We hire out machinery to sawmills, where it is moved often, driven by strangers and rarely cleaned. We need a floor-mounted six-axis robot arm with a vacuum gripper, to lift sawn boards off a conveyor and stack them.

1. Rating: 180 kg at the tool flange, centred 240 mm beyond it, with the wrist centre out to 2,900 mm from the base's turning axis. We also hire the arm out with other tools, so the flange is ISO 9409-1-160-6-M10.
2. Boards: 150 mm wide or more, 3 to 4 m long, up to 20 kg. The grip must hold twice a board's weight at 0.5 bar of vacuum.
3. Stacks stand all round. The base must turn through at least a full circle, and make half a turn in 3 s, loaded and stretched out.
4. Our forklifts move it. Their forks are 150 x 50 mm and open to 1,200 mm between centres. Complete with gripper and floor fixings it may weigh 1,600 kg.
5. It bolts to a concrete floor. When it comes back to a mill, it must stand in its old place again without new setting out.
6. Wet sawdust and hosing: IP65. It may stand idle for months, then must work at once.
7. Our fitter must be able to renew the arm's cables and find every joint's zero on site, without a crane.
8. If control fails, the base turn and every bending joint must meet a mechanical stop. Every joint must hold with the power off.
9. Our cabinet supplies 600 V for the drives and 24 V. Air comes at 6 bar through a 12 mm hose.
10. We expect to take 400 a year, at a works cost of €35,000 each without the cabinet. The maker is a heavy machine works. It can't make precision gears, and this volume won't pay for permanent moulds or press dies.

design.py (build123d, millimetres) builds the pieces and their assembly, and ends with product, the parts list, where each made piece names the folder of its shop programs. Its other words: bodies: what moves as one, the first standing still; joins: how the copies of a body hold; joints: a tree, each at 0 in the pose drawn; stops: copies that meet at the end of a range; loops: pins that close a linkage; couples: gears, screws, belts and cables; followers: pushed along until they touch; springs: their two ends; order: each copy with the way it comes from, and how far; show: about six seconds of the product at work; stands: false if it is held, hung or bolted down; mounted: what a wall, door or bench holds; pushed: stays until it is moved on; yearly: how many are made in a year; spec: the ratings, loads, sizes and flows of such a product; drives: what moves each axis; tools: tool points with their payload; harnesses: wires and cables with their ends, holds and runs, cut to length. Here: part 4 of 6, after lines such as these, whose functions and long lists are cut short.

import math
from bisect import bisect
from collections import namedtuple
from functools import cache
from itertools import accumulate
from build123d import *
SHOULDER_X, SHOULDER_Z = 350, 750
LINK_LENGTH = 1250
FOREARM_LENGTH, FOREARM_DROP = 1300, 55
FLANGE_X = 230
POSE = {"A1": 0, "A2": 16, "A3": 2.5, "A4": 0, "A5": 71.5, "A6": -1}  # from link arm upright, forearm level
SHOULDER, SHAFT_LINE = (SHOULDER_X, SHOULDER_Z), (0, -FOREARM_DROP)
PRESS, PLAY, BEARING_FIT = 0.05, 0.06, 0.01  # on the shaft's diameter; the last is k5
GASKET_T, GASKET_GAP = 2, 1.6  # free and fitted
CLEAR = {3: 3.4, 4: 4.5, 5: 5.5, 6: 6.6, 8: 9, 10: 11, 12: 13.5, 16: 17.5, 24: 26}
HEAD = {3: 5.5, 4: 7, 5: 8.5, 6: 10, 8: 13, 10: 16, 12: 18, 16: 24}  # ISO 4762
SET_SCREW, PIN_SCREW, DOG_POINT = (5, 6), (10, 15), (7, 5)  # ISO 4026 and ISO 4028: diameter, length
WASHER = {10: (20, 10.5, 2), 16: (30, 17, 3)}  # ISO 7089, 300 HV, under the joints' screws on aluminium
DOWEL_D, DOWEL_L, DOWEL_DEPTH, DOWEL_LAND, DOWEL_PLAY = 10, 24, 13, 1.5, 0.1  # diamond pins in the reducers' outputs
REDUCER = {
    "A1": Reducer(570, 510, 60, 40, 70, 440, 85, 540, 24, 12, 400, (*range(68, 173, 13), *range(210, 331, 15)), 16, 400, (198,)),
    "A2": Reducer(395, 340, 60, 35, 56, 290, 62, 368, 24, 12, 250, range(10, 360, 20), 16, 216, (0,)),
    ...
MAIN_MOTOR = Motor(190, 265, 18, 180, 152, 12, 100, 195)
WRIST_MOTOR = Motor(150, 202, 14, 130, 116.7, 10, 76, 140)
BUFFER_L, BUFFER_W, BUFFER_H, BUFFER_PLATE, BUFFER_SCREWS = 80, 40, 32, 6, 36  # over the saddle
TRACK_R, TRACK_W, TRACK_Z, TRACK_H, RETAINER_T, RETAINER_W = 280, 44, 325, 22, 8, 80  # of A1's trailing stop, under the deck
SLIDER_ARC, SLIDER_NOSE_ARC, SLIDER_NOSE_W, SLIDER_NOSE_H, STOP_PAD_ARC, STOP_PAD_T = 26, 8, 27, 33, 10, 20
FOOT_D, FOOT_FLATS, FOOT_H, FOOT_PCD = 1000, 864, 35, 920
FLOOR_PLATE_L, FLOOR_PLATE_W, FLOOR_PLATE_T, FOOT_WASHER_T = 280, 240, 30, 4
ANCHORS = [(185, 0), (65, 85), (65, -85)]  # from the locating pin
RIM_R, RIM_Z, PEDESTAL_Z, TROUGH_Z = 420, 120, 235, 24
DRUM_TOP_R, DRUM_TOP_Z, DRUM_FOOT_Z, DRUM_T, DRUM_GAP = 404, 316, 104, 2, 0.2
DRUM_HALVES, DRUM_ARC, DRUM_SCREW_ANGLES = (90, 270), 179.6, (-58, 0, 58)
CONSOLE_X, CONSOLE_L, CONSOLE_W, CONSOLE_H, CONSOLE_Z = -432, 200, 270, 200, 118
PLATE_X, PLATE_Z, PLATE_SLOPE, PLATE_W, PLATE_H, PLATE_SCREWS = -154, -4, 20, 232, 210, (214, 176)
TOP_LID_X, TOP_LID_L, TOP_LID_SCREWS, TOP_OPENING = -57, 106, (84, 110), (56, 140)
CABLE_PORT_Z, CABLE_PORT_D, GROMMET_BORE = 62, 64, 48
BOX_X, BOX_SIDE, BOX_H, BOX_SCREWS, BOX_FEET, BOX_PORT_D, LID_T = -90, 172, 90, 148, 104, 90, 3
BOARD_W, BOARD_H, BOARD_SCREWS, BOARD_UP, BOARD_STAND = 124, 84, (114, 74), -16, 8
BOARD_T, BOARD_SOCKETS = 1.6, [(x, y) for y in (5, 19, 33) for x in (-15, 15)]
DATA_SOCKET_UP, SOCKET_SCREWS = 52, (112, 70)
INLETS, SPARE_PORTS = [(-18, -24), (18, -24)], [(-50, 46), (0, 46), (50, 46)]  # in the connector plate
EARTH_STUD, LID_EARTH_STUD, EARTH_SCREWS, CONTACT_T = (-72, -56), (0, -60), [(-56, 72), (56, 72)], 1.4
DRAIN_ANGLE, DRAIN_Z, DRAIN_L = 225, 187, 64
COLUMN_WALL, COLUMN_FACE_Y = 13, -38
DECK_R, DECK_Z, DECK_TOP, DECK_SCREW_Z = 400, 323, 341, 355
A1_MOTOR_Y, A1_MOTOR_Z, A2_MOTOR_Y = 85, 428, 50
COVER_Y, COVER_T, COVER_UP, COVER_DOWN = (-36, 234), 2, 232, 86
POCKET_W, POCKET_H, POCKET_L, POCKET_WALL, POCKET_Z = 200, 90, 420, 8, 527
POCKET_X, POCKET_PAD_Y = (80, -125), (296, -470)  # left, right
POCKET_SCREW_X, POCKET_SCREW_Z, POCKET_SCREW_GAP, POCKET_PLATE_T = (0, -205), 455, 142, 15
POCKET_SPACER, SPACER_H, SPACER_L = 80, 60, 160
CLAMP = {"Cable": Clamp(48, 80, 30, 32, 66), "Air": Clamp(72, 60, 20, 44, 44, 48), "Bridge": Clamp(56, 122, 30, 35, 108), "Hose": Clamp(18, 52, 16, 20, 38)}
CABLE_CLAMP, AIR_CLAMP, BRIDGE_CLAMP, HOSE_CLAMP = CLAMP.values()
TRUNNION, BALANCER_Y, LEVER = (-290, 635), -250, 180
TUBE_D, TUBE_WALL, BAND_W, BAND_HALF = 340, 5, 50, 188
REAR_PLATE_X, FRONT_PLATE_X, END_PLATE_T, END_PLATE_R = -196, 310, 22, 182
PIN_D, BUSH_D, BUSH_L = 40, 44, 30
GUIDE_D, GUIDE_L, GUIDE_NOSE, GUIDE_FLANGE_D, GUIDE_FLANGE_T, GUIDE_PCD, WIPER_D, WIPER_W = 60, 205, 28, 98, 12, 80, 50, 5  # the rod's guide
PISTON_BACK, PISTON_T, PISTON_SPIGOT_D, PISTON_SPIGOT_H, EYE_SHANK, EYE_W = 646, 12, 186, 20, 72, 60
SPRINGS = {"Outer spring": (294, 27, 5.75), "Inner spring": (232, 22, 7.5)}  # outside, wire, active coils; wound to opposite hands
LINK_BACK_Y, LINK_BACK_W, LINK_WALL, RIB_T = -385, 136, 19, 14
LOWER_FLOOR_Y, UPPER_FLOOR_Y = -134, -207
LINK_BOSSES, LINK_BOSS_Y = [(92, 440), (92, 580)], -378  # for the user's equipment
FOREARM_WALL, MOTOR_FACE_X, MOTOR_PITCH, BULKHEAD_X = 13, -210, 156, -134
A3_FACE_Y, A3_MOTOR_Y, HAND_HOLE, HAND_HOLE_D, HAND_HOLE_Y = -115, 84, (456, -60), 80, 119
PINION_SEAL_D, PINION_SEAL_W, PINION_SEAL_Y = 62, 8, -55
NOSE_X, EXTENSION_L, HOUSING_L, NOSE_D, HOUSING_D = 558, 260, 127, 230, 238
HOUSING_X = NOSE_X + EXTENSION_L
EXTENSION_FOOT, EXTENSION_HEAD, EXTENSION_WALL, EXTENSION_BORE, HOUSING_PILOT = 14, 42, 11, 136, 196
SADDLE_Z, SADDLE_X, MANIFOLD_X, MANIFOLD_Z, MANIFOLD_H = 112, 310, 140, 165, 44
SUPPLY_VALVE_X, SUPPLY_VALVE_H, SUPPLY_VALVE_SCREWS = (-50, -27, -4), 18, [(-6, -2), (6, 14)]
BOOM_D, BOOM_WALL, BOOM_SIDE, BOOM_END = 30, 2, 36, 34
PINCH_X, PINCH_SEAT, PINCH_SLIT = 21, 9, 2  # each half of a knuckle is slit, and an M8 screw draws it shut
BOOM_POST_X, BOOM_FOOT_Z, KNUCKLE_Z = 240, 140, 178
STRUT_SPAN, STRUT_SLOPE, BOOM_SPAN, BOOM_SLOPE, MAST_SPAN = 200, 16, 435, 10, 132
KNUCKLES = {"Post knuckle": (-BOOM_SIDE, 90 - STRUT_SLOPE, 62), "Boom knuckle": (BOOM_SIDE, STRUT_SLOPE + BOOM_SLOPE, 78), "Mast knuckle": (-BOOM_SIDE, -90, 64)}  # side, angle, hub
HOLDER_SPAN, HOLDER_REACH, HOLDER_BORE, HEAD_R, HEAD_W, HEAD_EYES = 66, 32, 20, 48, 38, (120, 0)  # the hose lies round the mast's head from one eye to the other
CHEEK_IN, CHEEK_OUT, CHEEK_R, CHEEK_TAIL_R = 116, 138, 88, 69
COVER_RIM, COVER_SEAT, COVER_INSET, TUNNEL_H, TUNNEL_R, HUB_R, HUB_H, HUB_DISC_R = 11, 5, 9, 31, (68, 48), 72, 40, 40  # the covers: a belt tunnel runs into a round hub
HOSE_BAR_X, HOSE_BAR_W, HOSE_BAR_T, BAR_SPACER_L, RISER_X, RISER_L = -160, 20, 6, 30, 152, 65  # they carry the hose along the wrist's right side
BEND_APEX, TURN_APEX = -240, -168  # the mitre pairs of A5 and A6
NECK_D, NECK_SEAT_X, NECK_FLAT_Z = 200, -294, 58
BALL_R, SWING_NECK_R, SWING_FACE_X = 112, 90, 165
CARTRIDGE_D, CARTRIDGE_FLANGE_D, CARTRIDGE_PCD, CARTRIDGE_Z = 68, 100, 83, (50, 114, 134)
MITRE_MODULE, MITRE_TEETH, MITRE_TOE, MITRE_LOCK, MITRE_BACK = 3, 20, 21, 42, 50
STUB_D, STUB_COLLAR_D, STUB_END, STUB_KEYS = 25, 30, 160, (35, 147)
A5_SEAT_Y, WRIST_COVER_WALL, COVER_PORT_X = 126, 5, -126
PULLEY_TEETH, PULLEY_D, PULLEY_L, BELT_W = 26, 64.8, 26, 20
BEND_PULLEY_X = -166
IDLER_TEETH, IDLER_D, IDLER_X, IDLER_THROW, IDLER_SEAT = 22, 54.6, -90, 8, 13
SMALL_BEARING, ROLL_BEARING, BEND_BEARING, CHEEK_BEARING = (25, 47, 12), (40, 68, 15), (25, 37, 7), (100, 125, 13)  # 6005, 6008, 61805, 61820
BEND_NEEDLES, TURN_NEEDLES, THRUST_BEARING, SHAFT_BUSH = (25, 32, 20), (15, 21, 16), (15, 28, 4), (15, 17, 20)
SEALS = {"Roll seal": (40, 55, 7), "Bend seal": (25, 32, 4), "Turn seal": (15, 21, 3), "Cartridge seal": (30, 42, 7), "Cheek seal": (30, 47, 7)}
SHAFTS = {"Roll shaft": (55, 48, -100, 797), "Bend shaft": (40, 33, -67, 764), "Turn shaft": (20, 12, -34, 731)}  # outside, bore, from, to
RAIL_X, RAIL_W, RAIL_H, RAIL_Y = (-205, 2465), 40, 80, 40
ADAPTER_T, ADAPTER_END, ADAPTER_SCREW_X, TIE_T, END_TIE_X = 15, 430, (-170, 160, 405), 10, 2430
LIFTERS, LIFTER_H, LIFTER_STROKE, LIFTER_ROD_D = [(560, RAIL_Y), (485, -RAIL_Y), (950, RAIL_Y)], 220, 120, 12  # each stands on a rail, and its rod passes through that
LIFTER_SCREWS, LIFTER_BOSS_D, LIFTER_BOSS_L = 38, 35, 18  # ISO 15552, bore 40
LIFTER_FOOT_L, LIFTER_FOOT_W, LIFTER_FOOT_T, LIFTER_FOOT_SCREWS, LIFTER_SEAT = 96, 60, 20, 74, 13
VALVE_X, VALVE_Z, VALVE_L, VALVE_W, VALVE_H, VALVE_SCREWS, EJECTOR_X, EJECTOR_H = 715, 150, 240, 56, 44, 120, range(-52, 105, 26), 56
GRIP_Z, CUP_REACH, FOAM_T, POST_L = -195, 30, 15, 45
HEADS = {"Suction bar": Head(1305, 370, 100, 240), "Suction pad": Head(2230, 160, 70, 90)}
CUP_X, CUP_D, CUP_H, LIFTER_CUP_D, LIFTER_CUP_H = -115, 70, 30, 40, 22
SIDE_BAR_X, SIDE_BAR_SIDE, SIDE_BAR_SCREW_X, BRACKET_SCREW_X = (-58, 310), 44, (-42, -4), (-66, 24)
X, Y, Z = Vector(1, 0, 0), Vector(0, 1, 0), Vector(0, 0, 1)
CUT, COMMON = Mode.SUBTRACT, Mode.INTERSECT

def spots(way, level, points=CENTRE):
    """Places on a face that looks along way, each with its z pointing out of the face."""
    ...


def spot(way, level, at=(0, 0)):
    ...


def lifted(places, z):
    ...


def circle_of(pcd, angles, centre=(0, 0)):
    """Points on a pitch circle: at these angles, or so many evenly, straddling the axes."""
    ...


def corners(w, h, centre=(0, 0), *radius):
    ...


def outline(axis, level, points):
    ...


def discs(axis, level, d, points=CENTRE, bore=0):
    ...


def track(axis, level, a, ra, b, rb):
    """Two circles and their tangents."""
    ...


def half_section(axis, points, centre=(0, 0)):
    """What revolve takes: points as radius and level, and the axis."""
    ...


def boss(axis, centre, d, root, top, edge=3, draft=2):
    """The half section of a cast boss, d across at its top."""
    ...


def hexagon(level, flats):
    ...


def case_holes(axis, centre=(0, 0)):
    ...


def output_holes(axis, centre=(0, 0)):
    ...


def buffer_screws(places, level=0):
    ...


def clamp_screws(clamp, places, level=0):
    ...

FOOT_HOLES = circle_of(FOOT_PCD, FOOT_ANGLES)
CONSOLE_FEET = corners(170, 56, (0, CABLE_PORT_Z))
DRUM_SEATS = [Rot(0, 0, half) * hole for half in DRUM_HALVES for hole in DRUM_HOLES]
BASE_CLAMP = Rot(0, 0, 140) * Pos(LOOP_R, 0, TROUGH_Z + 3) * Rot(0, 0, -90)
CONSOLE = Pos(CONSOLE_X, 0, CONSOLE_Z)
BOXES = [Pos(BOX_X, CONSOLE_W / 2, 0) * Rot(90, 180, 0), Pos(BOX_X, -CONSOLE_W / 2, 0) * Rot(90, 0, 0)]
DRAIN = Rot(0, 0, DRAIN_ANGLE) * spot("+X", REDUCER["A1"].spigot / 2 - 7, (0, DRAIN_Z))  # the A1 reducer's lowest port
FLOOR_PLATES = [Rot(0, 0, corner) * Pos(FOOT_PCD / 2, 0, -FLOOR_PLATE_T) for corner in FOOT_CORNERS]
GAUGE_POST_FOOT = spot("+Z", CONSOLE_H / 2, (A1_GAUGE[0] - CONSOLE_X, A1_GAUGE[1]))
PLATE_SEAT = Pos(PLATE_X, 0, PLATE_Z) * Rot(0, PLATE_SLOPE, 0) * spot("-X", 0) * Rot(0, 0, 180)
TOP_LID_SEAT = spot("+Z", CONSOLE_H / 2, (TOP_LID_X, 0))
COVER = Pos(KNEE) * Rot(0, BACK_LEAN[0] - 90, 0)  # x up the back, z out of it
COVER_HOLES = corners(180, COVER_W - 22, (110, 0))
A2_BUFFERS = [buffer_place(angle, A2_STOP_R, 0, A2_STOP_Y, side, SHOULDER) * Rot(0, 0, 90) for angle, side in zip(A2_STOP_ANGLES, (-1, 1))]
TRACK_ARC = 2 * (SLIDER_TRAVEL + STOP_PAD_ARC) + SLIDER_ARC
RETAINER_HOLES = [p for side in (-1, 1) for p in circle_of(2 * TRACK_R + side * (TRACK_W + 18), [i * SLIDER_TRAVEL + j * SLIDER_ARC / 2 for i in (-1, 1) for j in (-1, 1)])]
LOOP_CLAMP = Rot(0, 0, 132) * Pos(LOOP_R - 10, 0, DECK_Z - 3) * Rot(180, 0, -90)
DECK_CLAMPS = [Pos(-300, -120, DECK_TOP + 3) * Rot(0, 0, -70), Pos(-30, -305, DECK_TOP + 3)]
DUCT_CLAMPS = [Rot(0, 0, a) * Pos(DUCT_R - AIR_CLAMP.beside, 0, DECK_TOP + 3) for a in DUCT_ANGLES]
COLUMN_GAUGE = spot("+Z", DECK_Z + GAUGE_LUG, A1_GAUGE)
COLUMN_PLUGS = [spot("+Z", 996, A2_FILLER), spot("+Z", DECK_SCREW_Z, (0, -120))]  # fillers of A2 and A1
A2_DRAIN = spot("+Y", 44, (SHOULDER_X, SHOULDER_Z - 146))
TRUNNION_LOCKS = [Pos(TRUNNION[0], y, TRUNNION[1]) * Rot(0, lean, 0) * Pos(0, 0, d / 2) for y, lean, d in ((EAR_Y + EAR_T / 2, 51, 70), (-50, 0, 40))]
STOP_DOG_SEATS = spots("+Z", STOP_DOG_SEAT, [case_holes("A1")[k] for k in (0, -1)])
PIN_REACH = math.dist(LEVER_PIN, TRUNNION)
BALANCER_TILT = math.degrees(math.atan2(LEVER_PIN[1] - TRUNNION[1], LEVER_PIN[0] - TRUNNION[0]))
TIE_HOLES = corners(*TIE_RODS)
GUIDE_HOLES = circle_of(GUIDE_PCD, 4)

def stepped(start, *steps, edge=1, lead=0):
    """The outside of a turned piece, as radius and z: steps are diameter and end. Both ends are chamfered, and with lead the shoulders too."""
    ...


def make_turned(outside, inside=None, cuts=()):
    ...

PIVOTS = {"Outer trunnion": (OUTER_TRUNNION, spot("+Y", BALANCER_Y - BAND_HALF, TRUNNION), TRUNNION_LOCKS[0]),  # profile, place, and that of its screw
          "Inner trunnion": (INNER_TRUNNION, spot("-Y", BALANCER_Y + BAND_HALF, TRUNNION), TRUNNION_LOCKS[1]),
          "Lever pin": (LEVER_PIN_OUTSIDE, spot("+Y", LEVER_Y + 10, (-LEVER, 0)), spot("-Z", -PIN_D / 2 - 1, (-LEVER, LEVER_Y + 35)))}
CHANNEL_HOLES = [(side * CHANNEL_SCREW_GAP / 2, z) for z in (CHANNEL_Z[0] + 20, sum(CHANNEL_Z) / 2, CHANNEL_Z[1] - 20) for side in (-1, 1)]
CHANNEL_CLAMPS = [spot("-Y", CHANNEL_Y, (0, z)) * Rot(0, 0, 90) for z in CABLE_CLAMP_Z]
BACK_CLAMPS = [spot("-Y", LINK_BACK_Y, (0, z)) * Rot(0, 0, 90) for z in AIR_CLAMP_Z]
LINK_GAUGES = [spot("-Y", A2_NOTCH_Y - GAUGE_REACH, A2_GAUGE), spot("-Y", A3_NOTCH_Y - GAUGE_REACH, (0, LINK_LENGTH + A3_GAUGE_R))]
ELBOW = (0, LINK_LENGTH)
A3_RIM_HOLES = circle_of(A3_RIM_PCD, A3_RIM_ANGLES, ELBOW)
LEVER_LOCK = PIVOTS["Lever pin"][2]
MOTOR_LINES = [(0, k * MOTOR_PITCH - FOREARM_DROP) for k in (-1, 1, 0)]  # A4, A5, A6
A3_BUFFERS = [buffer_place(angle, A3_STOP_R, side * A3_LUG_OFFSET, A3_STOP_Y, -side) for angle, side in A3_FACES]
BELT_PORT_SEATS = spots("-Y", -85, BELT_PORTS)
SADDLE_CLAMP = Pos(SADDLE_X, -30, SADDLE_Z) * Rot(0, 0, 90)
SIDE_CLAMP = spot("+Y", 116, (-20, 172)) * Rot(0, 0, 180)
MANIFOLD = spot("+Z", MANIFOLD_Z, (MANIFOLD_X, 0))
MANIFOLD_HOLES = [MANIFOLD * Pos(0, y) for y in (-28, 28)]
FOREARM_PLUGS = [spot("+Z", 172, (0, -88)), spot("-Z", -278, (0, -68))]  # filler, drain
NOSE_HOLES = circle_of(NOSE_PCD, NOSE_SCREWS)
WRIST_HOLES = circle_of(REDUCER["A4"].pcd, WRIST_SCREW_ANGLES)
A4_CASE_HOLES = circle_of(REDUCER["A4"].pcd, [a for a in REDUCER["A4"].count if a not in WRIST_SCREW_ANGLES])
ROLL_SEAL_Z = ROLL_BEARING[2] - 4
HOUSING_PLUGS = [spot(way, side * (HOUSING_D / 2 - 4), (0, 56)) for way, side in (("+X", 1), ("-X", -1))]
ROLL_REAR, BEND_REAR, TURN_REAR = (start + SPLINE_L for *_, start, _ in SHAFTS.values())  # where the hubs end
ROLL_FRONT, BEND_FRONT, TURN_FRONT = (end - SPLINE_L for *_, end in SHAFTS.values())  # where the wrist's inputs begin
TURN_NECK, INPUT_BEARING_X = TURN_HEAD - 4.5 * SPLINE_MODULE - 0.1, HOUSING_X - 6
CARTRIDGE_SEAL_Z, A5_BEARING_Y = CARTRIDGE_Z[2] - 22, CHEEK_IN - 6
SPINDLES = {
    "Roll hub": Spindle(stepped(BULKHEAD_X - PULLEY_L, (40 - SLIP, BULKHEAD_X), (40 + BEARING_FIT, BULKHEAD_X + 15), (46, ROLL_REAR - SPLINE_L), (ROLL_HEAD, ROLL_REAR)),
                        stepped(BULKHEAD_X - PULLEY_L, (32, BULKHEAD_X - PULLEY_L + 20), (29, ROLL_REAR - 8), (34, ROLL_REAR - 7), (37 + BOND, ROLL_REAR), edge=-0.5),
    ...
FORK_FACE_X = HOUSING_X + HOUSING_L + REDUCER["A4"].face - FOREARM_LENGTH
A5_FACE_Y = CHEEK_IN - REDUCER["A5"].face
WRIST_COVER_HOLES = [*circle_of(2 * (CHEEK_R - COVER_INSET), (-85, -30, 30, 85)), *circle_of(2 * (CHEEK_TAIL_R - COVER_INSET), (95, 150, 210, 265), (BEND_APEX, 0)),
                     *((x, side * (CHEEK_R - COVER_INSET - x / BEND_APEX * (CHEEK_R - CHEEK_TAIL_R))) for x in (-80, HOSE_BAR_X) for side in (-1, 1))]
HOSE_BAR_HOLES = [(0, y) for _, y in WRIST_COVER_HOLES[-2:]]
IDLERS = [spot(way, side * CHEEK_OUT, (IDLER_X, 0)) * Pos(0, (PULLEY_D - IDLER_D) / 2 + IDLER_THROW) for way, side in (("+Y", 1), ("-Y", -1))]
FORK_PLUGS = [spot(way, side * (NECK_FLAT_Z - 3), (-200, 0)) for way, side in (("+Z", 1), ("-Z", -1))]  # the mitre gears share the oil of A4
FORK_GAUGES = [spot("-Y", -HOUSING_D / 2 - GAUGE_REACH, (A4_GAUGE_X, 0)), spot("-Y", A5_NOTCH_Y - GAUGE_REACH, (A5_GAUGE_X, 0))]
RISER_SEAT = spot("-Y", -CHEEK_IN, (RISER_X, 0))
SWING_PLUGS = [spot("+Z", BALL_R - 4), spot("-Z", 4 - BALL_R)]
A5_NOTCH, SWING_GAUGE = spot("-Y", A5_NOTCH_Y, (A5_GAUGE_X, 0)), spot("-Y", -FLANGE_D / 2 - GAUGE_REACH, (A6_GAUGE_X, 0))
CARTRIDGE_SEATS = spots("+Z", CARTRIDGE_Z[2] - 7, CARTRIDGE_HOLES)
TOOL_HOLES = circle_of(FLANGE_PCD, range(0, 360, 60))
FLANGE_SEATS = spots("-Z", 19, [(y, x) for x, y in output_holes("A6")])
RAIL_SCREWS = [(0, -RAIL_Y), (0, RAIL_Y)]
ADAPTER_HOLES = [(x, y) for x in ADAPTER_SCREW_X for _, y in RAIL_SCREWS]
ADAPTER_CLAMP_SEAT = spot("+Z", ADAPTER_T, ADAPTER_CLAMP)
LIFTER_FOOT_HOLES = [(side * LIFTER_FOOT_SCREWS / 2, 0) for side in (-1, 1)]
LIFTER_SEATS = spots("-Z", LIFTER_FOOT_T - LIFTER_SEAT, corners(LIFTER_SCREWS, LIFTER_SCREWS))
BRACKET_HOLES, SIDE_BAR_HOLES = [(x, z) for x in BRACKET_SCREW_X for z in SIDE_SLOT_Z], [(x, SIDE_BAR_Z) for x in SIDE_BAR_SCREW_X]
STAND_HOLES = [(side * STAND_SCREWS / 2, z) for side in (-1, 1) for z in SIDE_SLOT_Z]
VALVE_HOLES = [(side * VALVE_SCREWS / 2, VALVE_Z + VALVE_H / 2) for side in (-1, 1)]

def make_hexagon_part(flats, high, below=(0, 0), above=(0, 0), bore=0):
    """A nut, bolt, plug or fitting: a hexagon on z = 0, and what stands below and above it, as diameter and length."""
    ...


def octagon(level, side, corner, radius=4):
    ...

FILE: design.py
def knuckle_halves(name):
    """Each has its tube along y, and z pointing away from the other half."""
    side, angle, _ = KNUCKLES[name]
    return [place * Rot(math.copysign(90, side), 0, 0) for place in (Location(), Pos(0, side, 0) * Rot(0, angle, 180))]


def pinch_seats(name):
    return [half * Pos(PINCH_X, 0, PINCH_SEAT) for half in knuckle_halves(name)]


def make_knuckle(name):
    """Two halves, each with a slit sleeve for its tube, meet on a toothed face. They are drawn as one solid"""
    hub, face = KNUCKLES[name][2], -BOOM_SIDE / 2
    with BuildPart() as half:
        revolve(*half_section("Z", [(0, face), (hub / 2 - 1.5, face), (hub / 2, face + 1.5), (hub / 2, 26, 0.3 * hub), (0, 26)]))
        extrude(discs("Y", 0, BOOM_D + 5), BOOM_END - 3, both=True)
        extrude(discs("Y", 0, BOOM_D), hub, both=True, mode=CUT)
        extrude(outline("Y", 0, corners(hub, PINCH_SLIT, (hub / 2, 0))), hub, both=True, mode=CUT)
        for level, d, depth in ((PINCH_SEAT, HEAD[8] + 1, 20), (0, CLEAR[8], PINCH_SEAT), (face + 1, 8, -face)):
            extrude(discs("Z", level, d, [(PINCH_X, 0)]), depth, Z, mode=CUT)
    with BuildPart() as knuckle:
        for place in knuckle_halves(name):
            add(place * half.part)
    return knuckle.part

def make_tube_plug():
    return make_turned(stepped(-12, (BOOM_D - 2 * BOOM_WALL + 0.1, 0), (BOOM_D, 4)))


HEAD_EYE_PLACES = [Rot(0, -angle, 0) * spot("-Z", 0, (HEAD_R, 0)) for angle in HEAD_EYES]


def make_hose_saddle():
    """A groove between two cheeks leads the hose over and down; the star knob clamps it on the mast."""
    tail, bore = (-76, -18), HOSE_CLAMP.bore
    with BuildPart() as saddle:
        extrude(track("Y", -HEAD_W / 2, (0, 0), HEAD_R + 12, tail, 26), HEAD_W, Y)
        fillet(saddle.edges().filter_by(Plane.XZ), 6)
        extrude(track("Y", -bore / 2 - 1, (0, 0), HEAD_R + 20, tail, 34) - track("Y", -bore / 2 - 1, (0, 0), HEAD_R - bore / 2 - 1, tail, 4), bore + 2, Y, mode=CUT)
        for eye in HEAD_EYE_PLACES:
            extrude(eye * discs("Z", 0, bore + 10, bore=bore), 6, both=True)
        revolve(*half_section("Z", [(0, -96), (22, -96, 4), (26, -30), (0, -30)]))
        extrude(discs("X", 0, 14, [(0, -76)]), 48, -X)
        extrude(discs("X", -48, 44, [(0, -76)]) - discs("X", -48, 14, circle_of(46, 6, (0, -76))), 16, -X)
        extrude(discs("Z", -BOOM_END, BOOM_D), 70, -Z, mode=CUT)
    return saddle.part


def make_hose_holder():
    with BuildPart() as holder:
        Cylinder(BOOM_D / 2 + 5, 32)
        extrude(outline("Y", -10, corners(34, 30, (HOLDER_REACH - 2, 0), 8)), 20, Y)
        Cylinder(BOOM_D / 2, 32, mode=CUT)
        extrude(discs("Y", -20, HOLDER_BORE, [(HOLDER_REACH, 0)]), 40, Y, mode=CUT)
    return holder.part


SUPPLY_VALVE_HOLES = [(x + u, v) for x in SUPPLY_VALVE_X for u, v in SUPPLY_VALVE_SCREWS]


def make_manifold():
    """The regulator's knob and gauge stand at its front end."""
    with BuildPart() as block:
        extrude(outline("Z", 0, corners(56, 72, (0, 0), 5)), 10, Z)
        extrude(outline("Z", 10, corners(116, 40, (-6, 0), 3)), MANIFOLD_H - 10, Z)
        revolve(*half_section("Z", [(0, MANIFOLD_H), (17, MANIFOLD_H), (16, MANIFOLD_H + 10), (12, MANIFOLD_H + 12), (12, MANIFOLD_H + 30, 3), (0, MANIFOLD_H + 30)], (32, 0)))
        revolve(*boss("Y", (32, MANIFOLD_H - 12), 28, -20, -34, 2))
        extrude(discs("Z", 0, CLEAR[6], [(0, -28), (0, 28)]), 10, Z, mode=CUT)
        extrude(discs("Z", MANIFOLD_H, 3, SUPPLY_VALVE_HOLES), 10, -Z, mode=CUT)
    return block.part


def make_supply_valve():
    with BuildPart() as valve:
        extrude(outline("Z", 0, corners(20, 56, (0, -6), 2)), SUPPLY_VALVE_H, Z)
        extrude(outline("Z", SUPPLY_VALVE_H, corners(18, 22, (0, -22), 4)), 14, Z)
        revolve(*boss("Z", (0, -22), 10, SUPPLY_VALVE_H + 14, SUPPLY_VALVE_H + 20, 1))
        extrude(discs("Z", 0, CLEAR[3], SUPPLY_VALVE_SCREWS), SUPPLY_VALVE_H, Z, mode=CUT)
    return valve.part


def make_valve_terminal():
    with BuildPart() as valves:
        extrude(outline("Z", 0, corners(VALVE_L, VALVE_W, (0, 0), 3)), VALVE_H, Z)
        for x in EJECTOR_X:
            extrude(outline("Z", VALVE_H, corners(21, VALVE_W - 6, (x, 0), 3)), EJECTOR_H, Z)
            revolve(*boss("Y", (x, VALVE_H + EJECTOR_H / 2), 16, 0, VALVE_W / 2 + 20, 3))  # silencer
        extrude(discs("Y", -VALVE_W / 2, 8, [(x, z - VALVE_Z) for x, z in VALVE_HOLES]), 16, Y, mode=CUT)
    return valves.part


def make_lifter_barrel():
    with BuildPart() as barrel:
        extrude(octagon(0, 52, 8), LIFTER_H, Z)
        for z in (0, LIFTER_H - 30):
            extrude(outline("Z", z, corners(54, 54, (0, 0), 6)), 30, Z)
        extrude(discs("Z", 0, LIFTER_BOSS_D), LIFTER_BOSS_L, -Z)
        extrude(discs("Z", 60, LIFTER_ROD_D + PLAY), 60 + LIFTER_BOSS_L, -Z, mode=CUT)
        for z in (0, LIFTER_H - 16):
            extrude(discs("Z", z, 6, corners(LIFTER_SCREWS, LIFTER_SCREWS)), 16, Z, mode=CUT)  # ISO 15552, bore 40
        extrude(discs("Z", 60, 40 + PLAY), LIFTER_STROKE + 20, Z, mode=CUT)
    return barrel.part


CUP_Z = GRIP_Z - CUP_REACH
ROD_END_Z, PLUNGER_L = CUP_Z + LIFTER_STROKE + LIFTER_CUP_H - LIFTER_FOOT_T, -RAIL_H - CUP_Z - CUP_H
HEAD_TOP_Z = -RAIL_H - TIE_T - POST_L


def make_lifter_rod():
    r, piston = LIFTER_ROD_D / 2, 60 + LIFTER_STROKE
    with BuildPart() as rod:
        revolve(*half_section("Z", [(0, ROD_END_Z + 12), (4, ROD_END_Z + 12), (4, ROD_END_Z), (r, ROD_END_Z), (r, piston), (20, piston), (20, piston + 20), (0, piston + 20)]))
    return rod.part


def make_cup(d, high):
    """A bellows below its M8 nipple."""
    with BuildPart() as cup:
        revolve(*half_section("Z", [(0, -0.75 * high), (d / 2 - 4, -high), (d / 2, -high), (d / 3, -0.65 * high), (d / 2 - 3, -0.4 * high), (8, -4), (8, 0), (4, 0), (4, 9), (0, 9)]))
    return cup.part


def make_cup_plunger():
    """Body, spring and sliding stem are one solid"""
    with BuildPart() as plunger:
        add(make_hexagon_part(24, 10, (8, 10), (22, PLUNGER_L / 2)))
        extrude(discs("Z", 0, 12), PLUNGER_L, Z)
        extrude(hexagon(PLUNGER_L - 26, 22), 26, Z)
        extrude(discs("Z", PLUNGER_L, 8), 12, -Z, mode=CUT)
    return plunger.part


def head_posts(head):
    return [(side * head.posts / 2, 0) for side in (-1, 1)]


def make_suction_head(head):
    """An extruded chamber with a slot along each side, between two end caps."""
    high = HEAD_TOP_Z - GRIP_Z - FOAM_T
    with BuildPart() as bar:
        extrude(outline("X", -head.length / 2, corners(head.width, high, (0, -high / 2), 4)), head.length, X)
        for side in (-1, 1):
            extrude(outline("X", 10 - head.length / 2, corners(10, 8, (side * head.width / 2, -high / 2))), head.length - 20, X, mode=CUT)
        extrude(discs("Z", 0, 10, head_posts(head)), 20, -Z, mode=CUT)
    return bar.part


def make_foam(head):
    with BuildPart() as foam:
        extrude(outline("Z", 0, corners(head.length - 6, head.width - 8, (0, 0), 6)), FOAM_T, Z)
        with BuildSketch(), GridLocations(36, 0, head.length // 36 - 1, 1):
            SlotOverall(head.width - 36, 14, rotation=90)
        extrude(amount=FOAM_T, mode=CUT)
    return foam.part


def make_side_bar():
    """Its z = 0 is the foam's face, and y = 0 the side that is screwed on."""
    (rear, front), w = SIDE_BAR_X, SIDE_BAR_SIDE
    with BuildPart() as bar:
        extrude(outline("X", rear, corners(w, w - 8, (-w / 2, w / 2 + 4), 3)), front - rear, X)
        extrude(outline("Z", 0, corners(front - rear - 6, w - 8, ((rear + front) / 2, -w / 2), 5)), 8, Z)
        extrude(discs("Y", 0, 8, [(x, z - GRIP_Z) for x, z in SIDE_BAR_HOLES]), 16, -Y, mode=CUT)
    return bar.part


def make_slot_nut():
    with BuildPart() as nut:
        extrude(outline("X", -11, [(-7.5, -4), (-7.5, -9), (-5, -11.5), (5, -11.5), (7.5, -9), (7.5, -4)]), 22, X)
        extrude(discs("Z", 0, 8), 12, -Z, mode=CUT)
    return nut.part


# ---------------------------------------------------------------- frames

BASE = Pos(0, 0, FLOOR_PLATE_T) * Rot(0, 0, 180)
COLUMN = BASE * Rot(0, 0, POSE["A1"])
LINK = COLUMN * Pos(SHOULDER_X, 0, SHOULDER_Z) * Rot(0, POSE["A2"], 0)
ARM = LINK * Pos(0, 0, LINK_LENGTH) * Rot(0, POSE["A3"], 0)
FORK = ARM * Pos(FOREARM_LENGTH, 0, -FOREARM_DROP) * Rot(POSE["A4"], 0, 0)
SWING = FORK * Rot(0, POSE["A5"], 0)
TOOL = SWING * Pos(FLANGE_X, 0, 0) * Rot(POSE["A6"], 0, 0) * Rot(0, -90, 0)
BALANCER = COLUMN * Pos(TRUNNION[0], BALANCER_Y, TRUNNION[1]) * Rot(0, -BALANCER_TILT, 0)
ROD = BALANCER * Pos(PIN_REACH, 0, 0)
GEAR = {"A1": BASE * spot("+Z", PEDESTAL_Z), "A2": COLUMN * spot("-Y", COLUMN_FACE_Y, SHOULDER), "A3": ARM * spot("-Y", A3_FACE_Y),
        "A4": ARM * spot("+X", HOUSING_X + HOUSING_L, SHAFT_LINE), "A5": SWING * spot("+Y", A5_FACE_Y), "A6": SWING * spot("+X", SWING_FACE_X)}
OUTPUT_SENSE = {"A1": 1, "A2": -1, "A3": 1, "A4": 1, "A5": -1, "A6": 1}
MOTOR = {"A1": COLUMN * spot("+Z", A1_MOTOR_Z, (0, A1_MOTOR_Y)) * Rot(0, 0, 180), "A2": COLUMN * spot("+Y", A2_MOTOR_Y, SHOULDER) * Rot(0, 0, 90),
         "A3": ARM * spot("+Y", A3_MOTOR_Y) * Rot(0, 0, 180), **{axis: ARM * spot("-X", MOTOR_FACE_X, line) for axis, line in zip(("A4", "A5", "A6"), MOTOR_LINES)}}
SHAFT = ARM * spot("+X", 0, SHAFT_LINE)
HALF_TOOTH = Rot(0, 0, 180 / MITRE_TEETH)
STUBS = {"bend side shaft": FORK * spot("+Y", 0, (BEND_APEX, 0)) * HALF_TOOTH, "turn side shaft": FORK * spot("-Y", 0, (TURN_APEX, 0)) * HALF_TOOTH,
         "cross shaft": SWING * spot("-Y", 0) * HALF_TOOTH, "A5 input": FORK * spot("+Y", 0), "A6 input": SWING * spot("+X", 0) * Rot(0, 0, -90)}
CARTRIDGES = list(zip(("fork", "fork", "swing"), STUBS, STUBS.values()))
INPUT = {"A1": MOTOR["A1"] * Pos(0, 0, PEDESTAL_Z - A1_MOTOR_Z), "A2": GEAR["A2"] * Rot(0, 0, -90), "A3": GEAR["A3"] * Rot(0, 0, 180),
         "A4": GEAR["A4"], "A5": STUBS["A5 input"] * Pos(0, 0, A5_FACE_Y), "A6": STUBS["A6 input"] * Pos(0, 0, SWING_FACE_X)}
REDUCER_BODIES = {"A1": ("base", "column", "A1 rotor"), "A2": ("column", "link", "A2 rotor"), "A3": ("arm", "link", "A3 rotor"),
                  "A4": ("arm", "fork", "roll shaft"), "A5": ("swing", "fork", "A5 input"), "A6": ("swing", "flange", "A6 input")}
DATA_BOX, MOTOR_BOX = (BASE * CONSOLE * box for box in BOXES)
PLATE, TOP_LID = (BASE * CONSOLE * seat * Pos(0, 0, GASKET_GAP) for seat in (PLATE_SEAT, TOP_LID_SEAT))
AIR_INLET, BUS_SOCKET, *BLANKS = (PLATE * Pos(*p, LID_T) for p in INLETS + SPARE_PORTS)
DATA_SOCKET, MOTOR_SOCKET = DATA_BOX * Pos(0, DATA_SOCKET_UP, BOX_H + LID_T), MOTOR_BOX * Pos(0, 0, BOX_H + LID_T)
BOARD = DATA_BOX * Pos(0, BOARD_UP, BOX_H + LID_T - BOARD_STAND) * Rot(0, 180, 0)
POCKET_PLATES = [COLUMN * Pos(x, y, POCKET_SCREW_Z) * Rot(90, turn, 0) for x, y, turn in zip(POCKET_SCREW_X, POCKET_PAD_Y, (180, 0))]
POCKET_Y = (POCKET_PAD_Y[0] + POCKET_PLATE_T + POCKET_W / 2, POCKET_PAD_Y[1] - POCKET_PLATE_T - POCKET_SPACER - POCKET_W / 2)
POST = ARM * Pos(BOOM_POST_X, 0, KNUCKLE_Z)
STRUT = POST * Pos(0, -BOOM_SIDE, 0) * Rot(0, KNUCKLES["Post knuckle"][1], 0)
BOOM = STRUT * Pos(0, BOOM_SIDE, STRUT_SPAN) * Rot(0, KNUCKLES["Boom knuckle"][1], 0)
MAST = BOOM * Pos(0, -BOOM_SIDE, BOOM_SPAN) * Rot(0, KNUCKLES["Mast knuckle"][1], 0)
KNUCKLE_PLACES = dict(zip(KNUCKLES, (POST, STRUT * Pos(0, 0, STRUT_SPAN), BOOM * Pos(0, 0, BOOM_SPAN))))
HOSE_BAR = FORK * spot("-Y", -CHEEK_OUT - COVER_SEAT - BAR_SPACER_L, (HOSE_BAR_X, 0))
RAIL_TOP, RAIL_UNDER = TOOL * Pos(0, 0, -ADAPTER_T), TOOL * Pos(0, 0, -ADAPTER_T - RAIL_H) * Rot(180, 0, 0)
BEAM_SIDE = RAIL_Y + RAIL_W / 2
SIDE_BRACKET, STAND = RAIL_TOP * spot("-Y", BEAM_SIDE + TIE_T), RAIL_TOP * spot("-Y", -BEAM_SIDE, (VALVE_X, 0))
VALVES = RAIL_TOP * Pos(VALVE_X, VALVE_W / 2 - BEAM_SIDE, VALVE_Z)
HANGERS = [RAIL_UNDER * Pos(head.x + x, 0, 0) for head in HEADS.values() for x, _ in head_posts(head)]
TIES, PLUNGER = [*HANGERS, RAIL_UNDER * Pos(END_TIE_X, 0, 0)], RAIL_UNDER * Pos(CUP_X, -RAIL_Y, 0)
TOP_SLOTS = [RAIL_TOP * Pos(x + along, y, 0) for x, y in LIFTERS for along, _ in LIFTER_FOOT_HOLES]
UNDER_SLOTS = [tie * Pos(*p) for tie in TIES for p in RAIL_SCREWS]
SIDE_SLOTS = [RAIL_TOP * place for place in spots("+Y", BEAM_SIDE, BRACKET_HOLES)] + [STAND * Pos(*p) for p in STAND_HOLES]
ADAPTER_SLOTS = [RAIL_TOP * Pos(*p) for p in ADAPTER_HOLES]
LIFTER_FEET = [RAIL_TOP * Pos(x, y, LIFTER_FOOT_T) for x, y in LIFTERS]


def pattern(frames, points, z=0):
    return [frame * Pos(*p, z) for frame in frames for p in points]


def on(body, *places, frame=Location()):
    return [(body, frame * place) for place in places]


# Ball bearings: the body of the outer ring, that of the inner ring, and the place. The small ones run in oil, the outboard ones outside the lip seals
BEARINGS = {
    "Small": [("fork", "bend shaft", FORK * spot("+X", FORK_FACE_X - 12)), ("fork", "A5 input", FORK * spot("+Y", A5_BEARING_Y)), ("swing", "A6 input", SWING * spot("+X", MITRE_BACK)),
              *((body, shaft, place * Pos(0, 0, CARTRIDGE_Z[0])) for body, shaft, place in CARTRIDGES)],
    "Outboard": [(body, shaft, place * Pos(0, 0, CARTRIDGE_Z[2] - 12)) for body, shaft, place in CARTRIDGES],
    "Roll": [("arm", "roll shaft", SHAFT * Pos(0, 0, z)) for z in (BULKHEAD_X, INPUT_BEARING_X)],
    "Bend": [("roll shaft", "bend shaft", SHAFT * Pos(0, 0, z)) for z in (ROLL_REAR - BEND_BEARING[2], ROLL_FRONT)],
    "Cheek": [("fork", "swing", FORK * spot("+Y", -CARTRIDGE_Z[2]))]}
OUTPUT = {axis: GEAR[axis] * Rot(0, 0, OUTPUT_SENSE[axis] * POSE[axis]) for axis in GEAR}
STOP_DOG = GEAR["A1"] * Pos(0, 0, REDUCER["A1"].flange) * Rot(0, 0, 180)
GUIDE = BALANCER * spot("-X", FRONT_PLATE_X)
CASE_SCREWS = {axis: case_holes(axis) for axis in REDUCER} | {"A1": sorted(case_holes("A1"))[2:], "A4": A4_CASE_HOLES}  # longer ones hold the stop dog and the wrist
EARTH_STUDS = [PLATE * Pos(*EARTH_STUD), MOTOR_BOX * Pos(*LID_EARTH_STUD, BOX_H)]

# Cap screws that bear on aluminium through a washer: thread, length, and the body and seat of each
WASHERED = {
    "A2 output screw": (16, 60, on("link", *spots("-Y", LOWER_FLOOR_Y, output_holes("A2")), frame=LINK)),
    "A3 output screw": (16, 60, on("link", *spots("-Y", UPPER_FLOOR_Y, output_holes("A3", ELBOW)), frame=LINK)),
    "A3 rim screw": (10, 50, on("link", *spots("-Y", UPPER_FLOOR_Y, A3_RIM_HOLES), frame=LINK)),
    "A4 output screw": (10, 35, on("fork", *spots("+X", NECK_SEAT_X, output_holes("A4")), frame=FORK)),
    "A5 output screw": (10, 30, on("fork", *spots("+Y", A5_SEAT_Y, output_holes("A5")), frame=FORK)),
    "Extension screw": (10, 35, on("arm", *pattern([SHAFT], NOSE_HOLES, NOSE_X + EXTENSION_FOOT)))}
WASHERS = {m: [(name, seat) for name, (size, _, seats) in WASHERED.items() if size == m for seat in seats] for m in WASHER}

# Cap screws, class 10.9, set with thread locker: thread, length, and the body and place of each
SCREWS = {
    **{f"{axis} case screw": (REDUCER[axis].m, length, on(REDUCER_BODIES[axis][0], *pattern([GEAR[axis]], CASE_SCREWS[axis], REDUCER[axis].flange)))
       for axis, length in zip(REDUCER, (60, 55, 50, 45, 40, 35))},
    **{name: (m, length, [(body, seat * Pos(0, 0, WASHER[m][2])) for body, seat in seats]) for name, (m, length, seats) in WASHERED.items()},
    "A1 output screw": (16, 60, on("column", *spots("+Z", DECK_SCREW_Z, output_holes("A1")), frame=COLUMN)),
    "A6 output screw": (10, 30, on("flange", *FLANGE_SEATS, frame=TOOL)),
    **{f"{axis} motor screw": (motor.m, length, on(body, *pattern([MOTOR[axis]], corners(motor.bolts, motor.bolts), motor.flange)))
       for axis, body, (motor, length) in zip(MOTOR, ["column"] * 2 + ["arm"] * 4, [(MAIN_MOTOR, 40)] * 3 + [(WRIST_MOTOR, 30)] * 3)},
    "Dog screw": (12, 90, on("base", *STOP_DOG_SEATS, frame=STOP_DOG)),
    "Retainer screw": (8, 20, on("column", *spots("-Z", TRACK_Z - RETAINER_T, RETAINER_HOLES), frame=COLUMN)),
    "Buffer screw": (6, 25, on("column", *buffer_screws(A2_BUFFERS, 2 * BUFFER_PLATE), frame=COLUMN) + on("arm", *buffer_screws(A3_BUFFERS, 2 * BUFFER_PLATE), frame=ARM)),
    "Guide screw": (8, 30, on("balancer", *pattern([GUIDE], GUIDE_HOLES, GUIDE_FLANGE_T))),
    "Earth screw": (8, 25, on("base", *spots("-X", CONSOLE_X - 9, EARTH_SCREWS), frame=BASE)),
    "Equipment screw": (8, 12, on("link", *spots("-Y", LINK_BOSS_Y, LINK_BOSSES), frame=LINK)),
    "Drum screw": (6, 12, on("base", *lifted(DRUM_SEATS, DRUM_T + DRUM_GAP), frame=BASE)),
    "Console screw": (8, 25, on("base", *spots("-X", CONSOLE_X - 9, CONSOLE_FEET), frame=BASE)),
    "Plate screw": (6, 14, on("base", *pattern([PLATE], corners(*PLATE_SCREWS), LID_T))),
    "Top lid screw": (6, 16, on("base", *pattern([TOP_LID], corners(*TOP_LID_SCREWS), LID_T))),
    "Box screw": (6, 20, on("base", *pattern([DATA_BOX, MOTOR_BOX], corners(BOX_FEET, BOX_FEET), 6))),
    "Lid screw": (6, 16, on("base", *pattern([DATA_BOX, MOTOR_BOX], corners(BOX_SCREWS, BOX_SCREWS), BOX_H + LID_T))),
    "Socket screw": (4, 14, on("base", *pattern([MOTOR_SOCKET], corners(*SOCKET_SCREWS), 5))),
    "Board screw": (3, 6, on("base", *pattern([BOARD], corners(*BOARD_SCREWS), BOARD_T))),
    "Rear cover screw": (6, 12, on("column", *pattern([COLUMN * COVER], COVER_HOLES, COVER_T))),
    "Pocket screw": (16, 35, on("column", *pattern(POCKET_PLATES, [(side * POCKET_SCREW_GAP / 2, 0) for side in (-1, 1)], POCKET_PLATE_T))),
    "Blanking screw": (10, 12, on("balancer", *pattern([BALANCER * spot("-X", REAR_PLATE_X - END_PLATE_T - 4)], corners(180, 180)))),
    "Channel screw": (6, 14, on("link", *spots("-Y", LINK_BACK_Y - COVER_T, CHANNEL_HOLES), frame=LINK)),
    "Manifold screw": (6, 20, on("arm", *lifted(MANIFOLD_HOLES, 10), frame=ARM)),
    "Supply valve screw": (3, 25, on("arm", *pattern([ARM * MANIFOLD], SUPPLY_VALVE_HOLES, MANIFOLD_H + SUPPLY_VALVE_H))),
    "Wrist screw": (10, 180, on("arm", *pattern([GEAR["A4"]], WRIST_HOLES, REDUCER["A4"].flange))),
    "Cartridge screw": (6, 25, [(body, place * seat) for body, _, place in CARTRIDGES for seat in (HALF_TOOTH.inverse() * s for s in CARTRIDGE_SEATS)]),
    "Idler screw": (8, 25, on("fork", *lifted(IDLERS, IDLER_SEAT), frame=FORK)),
    "Wrist cover screw": (6, 16, on("fork", *spots("+Y", CHEEK_OUT + COVER_SEAT, WRIST_COVER_HOLES), *spots("-Y", -CHEEK_OUT - COVER_SEAT, WRIST_COVER_HOLES[:-2]), frame=FORK)),
    "Hose bar screw": (6, 50, on("fork", *pattern([HOSE_BAR], HOSE_BAR_HOLES, HOSE_BAR_T))),
    "Tool screw": (10, 30, on("flange", *spots("-Z", -ADAPTER_T, TOOL_HOLES), frame=TOOL)),
    "Adapter screw": (8, 25, on("flange", *lifted(ADAPTER_SLOTS, ADAPTER_T))),
    "Top screw": (8, 30, on("flange", *lifted(TOP_SLOTS, LIFTER_FOOT_T))),
    "Side screw": (8, 20, on("flange", *lifted(SIDE_SLOTS, TIE_T), *pattern([STAND], VALVE_HOLES, TIE_T), *(RAIL_TOP * place for place in spots("+Y", BEAM_SIDE + TIE_T, SIDE_BAR_HOLES)))),
    "Hanger screw": (8, 20, on("flange", *lifted(UNDER_SLOTS, TIE_T))),
    "Post screw": (10, 70, on("flange", *(hanger * Rot(180, 0, 0) for hanger in HANGERS))),
    "Lifter screw": (6, 25, on("flange", *(foot * seat for foot in lifted(LIFTER_FEET, -LIFTER_FOOT_T) for seat in LIFTER_SEATS))),
}
CLAMPS = {"Cable": [*on("base", BASE * BASE_CLAMP), *on("column", LOOP_CLAMP, *DECK_CLAMPS, frame=COLUMN), *on("link", *CHANNEL_CLAMPS, frame=LINK),
                    *on("arm", SADDLE_CLAMP, SIDE_CLAMP, frame=ARM)],
          "Air": on("column", *DUCT_CLAMPS, frame=COLUMN), "Bridge": on("link", *lifted(BACK_CLAMPS, COVER_T), frame=LINK),
          "Hose": [*on("fork", HOSE_BAR * Pos(0, 0, HOSE_BAR_T)), *on("flange", RAIL_TOP * ADAPTER_CLAMP_SEAT, LIFTER_FEET[1] * Pos(-LIFTER_SCREWS / 2, 0, LIFTER_H))]}
for label, places in CLAMPS.items():
    SCREWS[f"{label} clamp screw"] = (6, 25, [(body, seat) for body, place in places for seat in clamp_screws(CLAMP[label], [place], 16)])
CLAMPS["Hose"] += on("swing", SWING * RISER_SEAT * Pos(0, 0, RISER_L))
SCREWS["Knuckle screw"] = (8, 25, on("arm", *(place * seat for name, place in KNUCKLE_PLACES.items() for seat in pinch_seats(name))))
SCREWS["Riser screw"] = (6, 90, on("swing", *clamp_screws(HOSE_CLAMP, [RISER_SEAT], RISER_L + 16), frame=SWING))

# The body and place of every copy
PLACES = {
    **{name: places for name, (_, _, places) in SCREWS.items()},
    **{f"{axis} reducer case": on(bodies[0], GEAR[axis]) for axis, bodies in REDUCER_BODIES.items()},
    **{f"{axis} reducer output": on(bodies[1], OUTPUT[axis]) for axis, bodies in REDUCER_BODIES.items()},
    "Output dowel": [(REDUCER_BODIES[axis][1], OUTPUT[axis] * Rot(0, 0, a) * Pos(r.pin_pcd / 2, 0, r.face - DOWEL_DEPTH)) for axis, r in REDUCER.items() for a in r.pin_angles],
    **{f"M{m} washer": [seat for _, seat in seats] for m, seats in WASHERS.items()},
    **{f"{axis} reducer input": on(bodies[2], INPUT[axis]) for axis, bodies in REDUCER_BODIES.items()},
    "Main stator": on("column", MOTOR["A1"], MOTOR["A2"]) + on("arm", MOTOR["A3"]),
    "Main rotor": [(f"{axis} rotor", MOTOR[axis]) for axis in ("A1", "A2", "A3")],
    "Motor seal": [(body, MOTOR[axis] * Pos(0, 0, -6.5)) for body, axis in (("column", "A1"), ("column", "A2"), ("arm", "A3"))],
    "Wrist stator": on("arm", MOTOR["A4"], MOTOR["A5"], MOTOR["A6"]),
    "Belt rotor": [(f"{axis} rotor", MOTOR[axis]) for axis in ("A4", "A5")],
    "Wrist rotor": on("turn shaft", MOTOR["A6"]),
    "Base frame": on("base", BASE),
    "Floor plate": on("base", *FLOOR_PLATES, frame=BASE),
    "Anchor bolt": on("base", *(plate * Pos(*hole, FLOOR_PLATE_T) for plate in FLOOR_PLATES for hole in ANCHORS), frame=BASE),
    "Locating pin": on("base", *lifted(FLOOR_PLATES[::2], 8), frame=BASE),
    "Foot washer": on("base", *spots("+Z", FOOT_H, FOOT_HOLES), frame=BASE),
    "Foot bolt": on("base", *spots("+Z", FOOT_H + FOOT_WASHER_T, FOOT_HOLES), frame=BASE),
    "Cable drum": on("base", *(Rot(0, 0, half) for half in DRUM_HALVES), frame=BASE),
    "Console": on("base", BASE * CONSOLE),
    "Cable grommet": on("base", BASE * spot("-X", CONSOLE_X - 11, (0, CABLE_PORT_Z))),
    "Plate gasket": on("base", PLATE * Pos(0, 0, -GASKET_GAP)),
    "Connector plate": on("base", PLATE),
    "Top gasket": on("base", TOP_LID * Pos(0, 0, -GASKET_GAP)),
    "Top lid": on("base", TOP_LID),
    "Blanking plug": on("base", *BLANKS),
    "Earth bolt": on("base", *(stud * spot("-Z", 0) for stud in EARTH_STUDS)),
    "Contact washer": on("base", *lifted(EARTH_STUDS, LID_T)),
    "Earth nut": on("base", *lifted(EARTH_STUDS, LID_T + CONTACT_T), EARTH_STUDS[0] * Pos(0, 0, LID_T + CONTACT_T + 6.8)),
    "Stop dog": on("base", STOP_DOG),

    "Gauge post": on("base", BASE * CONSOLE * GAUGE_POST_FOOT),
    "Drain pipe": on("base", BASE * DRAIN),
    "Air inlet": on("base", AIR_INLET),
    "Junction box": on("base", DATA_BOX, MOTOR_BOX),
    "Lid gasket": on("base", *lifted([DATA_BOX, MOTOR_BOX], BOX_H - GASKET_GAP)),
    "Data lid": on("base", DATA_BOX * Pos(0, 0, BOX_H)),
    "Motor lid": on("base", MOTOR_BOX * Pos(0, 0, BOX_H)),
    "Data socket": on("base", DATA_SOCKET),
    "Bus socket": on("base", BUS_SOCKET),
    "Panel nut": on("base", *lifted([DATA_SOCKET, AIR_INLET, BUS_SOCKET, *BLANKS], -LID_T - 5)),
    "Motor socket": on("base", MOTOR_SOCKET),
    "Socket nut": on("base", *spots("-Z", -LID_T, corners(*SOCKET_SCREWS)), frame=MOTOR_SOCKET),
    "Standoff": on("base", *pattern([BOARD], corners(*BOARD_SCREWS), -BOARD_STAND)),
    "Resolver board": on("base", BOARD),
    "Rotating column": on("column", COLUMN),
    "Rear cover": on("column", COLUMN * COVER),
    "Pocket plate": on("column", *POCKET_PLATES),
    "Pocket spacer": on("column", COLUMN * Pos(POCKET_SCREW_X[1], POCKET_PAD_Y[1] - POCKET_PLATE_T - POCKET_SPACER / 2, POCKET_Z) * Rot(0, 0, 90)),
    "Fork pocket": on("column", *(Pos(x, y, POCKET_Z) for x, y in zip(POCKET_X, POCKET_Y)), frame=COLUMN),
    "Trailing stop": on("trailing stop", COLUMN * Pos(0, 0, TRACK_Z)),
    "Stop pad": on("column", *(Pos(0, 0, TRACK_Z + TRACK_H - STOP_PAD_T) * Rot(0, 0, side * (TRACK_ARC - STOP_PAD_ARC) / 2) for side in (-1, 1)), frame=COLUMN),
    "Stop retainer": on("column", COLUMN * Pos(0, 0, TRACK_Z - RETAINER_T)),
    "Buffer saddle": on("column", *A2_BUFFERS, frame=COLUMN) + on("arm", *A3_BUFFERS, frame=ARM),
    "Buffer": on("column", *lifted(A2_BUFFERS, BUFFER_PLATE), frame=COLUMN) + on("arm", *lifted(A3_BUFFERS, BUFFER_PLATE), frame=ARM),
    "Gauge cartridge": on("column", COLUMN * COLUMN_GAUGE) + on("link", *LINK_GAUGES, frame=LINK) + on("fork", *FORK_GAUGES, frame=FORK) + on("swing", SWING * SWING_GAUGE),
    "Oil plug": on("base", BASE * DRAIN * Pos(0, 0, DRAIN_L)) + on("column", *COLUMN_PLUGS, A2_DRAIN, frame=COLUMN) + on("arm", *FOREARM_PLUGS, frame=ARM)
    + on("arm", *HOUSING_PLUGS, frame=SHAFT * Pos(0, 0, HOUSING_X)) + on("fork", *FORK_PLUGS, frame=FORK) + on("swing", *SWING_PLUGS, frame=SWING),
    **{f"{label} clamp": places for label, places in CLAMPS.items()},
    **{name: on(body, frame * PIVOTS[name][1]) for name, body, frame in zip(PIVOTS, ("column", "column", "link"), (COLUMN, COLUMN, LINK))},
    "Pin screw": [(body, frame * lock * Pos(0, 0, PIN_SCREW[1] - PLAY / 2)) for body, frame, locks in (("column", COLUMN, TRUNNION_LOCKS), ("link", LINK, [LEVER_LOCK])) for lock in locks],
    "Trunnion band": on("balancer", BALANCER * spot("+X", 0)),
    "Trunnion bush": on("balancer", spot("+Y", -BAND_HALF), spot("-Y", BAND_HALF), frame=BALANCER),
    "Rear tube": on("balancer", BALANCER * spot("+X", REAR_PLATE_X)),
    "Front tube": on("balancer", BALANCER * spot("+X", BAND_W / 2)),
    "Rear plate": on("balancer", BALANCER * spot("+X", REAR_PLATE_X)),
    "Front plate": on("balancer", BALANCER * spot("-X", FRONT_PLATE_X)),
    "Tie rod": on("balancer", *spots("-X", REAR_PLATE_X - END_PLATE_T - 20, TIE_HOLES), frame=BALANCER),
    "Tie nut": on("balancer", *spots("-X", REAR_PLATE_X - END_PLATE_T, TIE_HOLES), *spots("+X", FRONT_PLATE_X + END_PLATE_T, TIE_HOLES), frame=BALANCER),
    **{name: on("balancer", BALANCER * spot("-X", FRONT_PLATE_X)) for name in SPRINGS},
    "Rod guide": on("balancer", GUIDE),
    "Rod wiper": on("balancer", GUIDE * Pos(0, 0, -GUIDE_NOSE)),
    "Rod bush": on("balancer", spot("-Z", WIPER_W + BUSH_L - GUIDE_NOSE), spot("+Z", GUIDE_L - BUSH_L), frame=GUIDE) + on("rod", spot("+Y", 0), spot("-Y", 0), frame=ROD),
    "Piston rod": on("rod", ROD * spot("+X", 0)),
    "Piston": on("rod", ROD * spot("+X", -PISTON_BACK)),
    "Rod eye": on("rod", ROD * spot("-Y", 0)),
    "Link arm": on("link", LINK),
    "Channel cover": on("link", LINK * spot("-Y", LINK_BACK_Y)),
    "Forearm": on("arm", ARM),
    "Pinion seal": on("arm", ARM * spot("+Y", PINION_SEAL_Y + 1)),
    "Hand hole cap": on("arm", ARM * spot("+Y", HAND_HOLE_Y, HAND_HOLE)),
    "Arm extension": on("arm", SHAFT * Pos(0, 0, NOSE_X)),
    "Port cap": on("arm", *BELT_PORT_SEATS, frame=ARM) + on("fork", *(spot(way, side * (CHEEK_OUT + TUNNEL_H), (COVER_PORT_X, 0)) for way, side in (("+Y", 1), ("-Y", -1))), frame=FORK),
    "Wrist housing": on("arm", SHAFT * Pos(0, 0, HOUSING_X)),
    **{name: on(name.lower(), SHAFT) for name in SHAFTS},
    **{name: on(spindle.tube.lower(), SHAFT) for name, spindle in SPINDLES.items() if spindle.tube},
    "Stub shaft": list(STUBS.items())[:3],
    **{f"{body} shaft": on(body, STUBS[body]) for body in ("A5 input", "A6 input")},
    "Roll pulley": on("roll shaft", SHAFT * spot("-Z", BULKHEAD_X)),
    "Bend pulley": on("bend shaft", SHAFT * spot("-Z", BEND_PULLEY_X)),
    "Pulley": [*((body, place * Pos(0, 0, STUB_END - PULLEY_L)) for body, place in list(STUBS.items())[:4]),
               *((f"{axis} rotor", MOTOR[axis] * spot("-Z", MOTOR_FACE_X - x + 2 * PULLEY_L - BELT_W)) for axis, x in (("A4", BULKHEAD_X), ("A5", BEND_PULLEY_X)))],
    "Motor belt": on("arm", Pos(0, 0, BULKHEAD_X - PULLEY_L) * Rot(0, 0, -90), Pos(0, 0, BEND_PULLEY_X - PULLEY_L) * Rot(0, 0, 90), frame=SHAFT),
    "Bend belt": on("fork", FORK * spot("+Y", STUB_END - BELT_W, (BEND_APEX, 0))),
    "Turn belt": on("fork", FORK * spot("-Y", BELT_W - STUB_END, (TURN_APEX, 0))),
    "Belt idler": on("fork", *IDLERS, frame=FORK),
    **{f"{size} {ring} ring": [(bodies[k], place) for *bodies, place in bearings] for size, bearings in BEARINGS.items() for k, ring in enumerate(("outer", "inner"))},
    "Needle bush": on("roll shaft", SHAFT * Pos(0, 0, BULKHEAD_X - PULLEY_L)),
    "Turn bearing": on("bend shaft", spot("-Z", BEND_REAR), spot("+Z", BEND_FRONT), frame=SHAFT),
    "Shaft bush": on("bend shaft", SHAFT * Pos(0, 0, BEND_END - SHAFT_BUSH[2])),
    "Thrust bearing": on("turn shaft", SHAFT * Pos(0, 0, BEND_END)),
    "Roll seal": on("arm", SHAFT * spot("-Z", HOUSING_X + ROLL_SEAL_Z + SEALS["Roll seal"][2])),
    "Bend seal": on("roll shaft", SHAFT * spot("-Z", ROLL_FRONT + 13)),
    "Turn seal": on("bend shaft", SHAFT * spot("-Z", BEND_FRONT + 19)),
    "Cheek seal": on("fork", FORK * spot("+Y", A5_BEARING_Y + 14)),
    "Cartridge seal": [(body, place * Pos(0, 0, CARTRIDGE_SEAL_Z)) for body, _, place in CARTRIDGES],
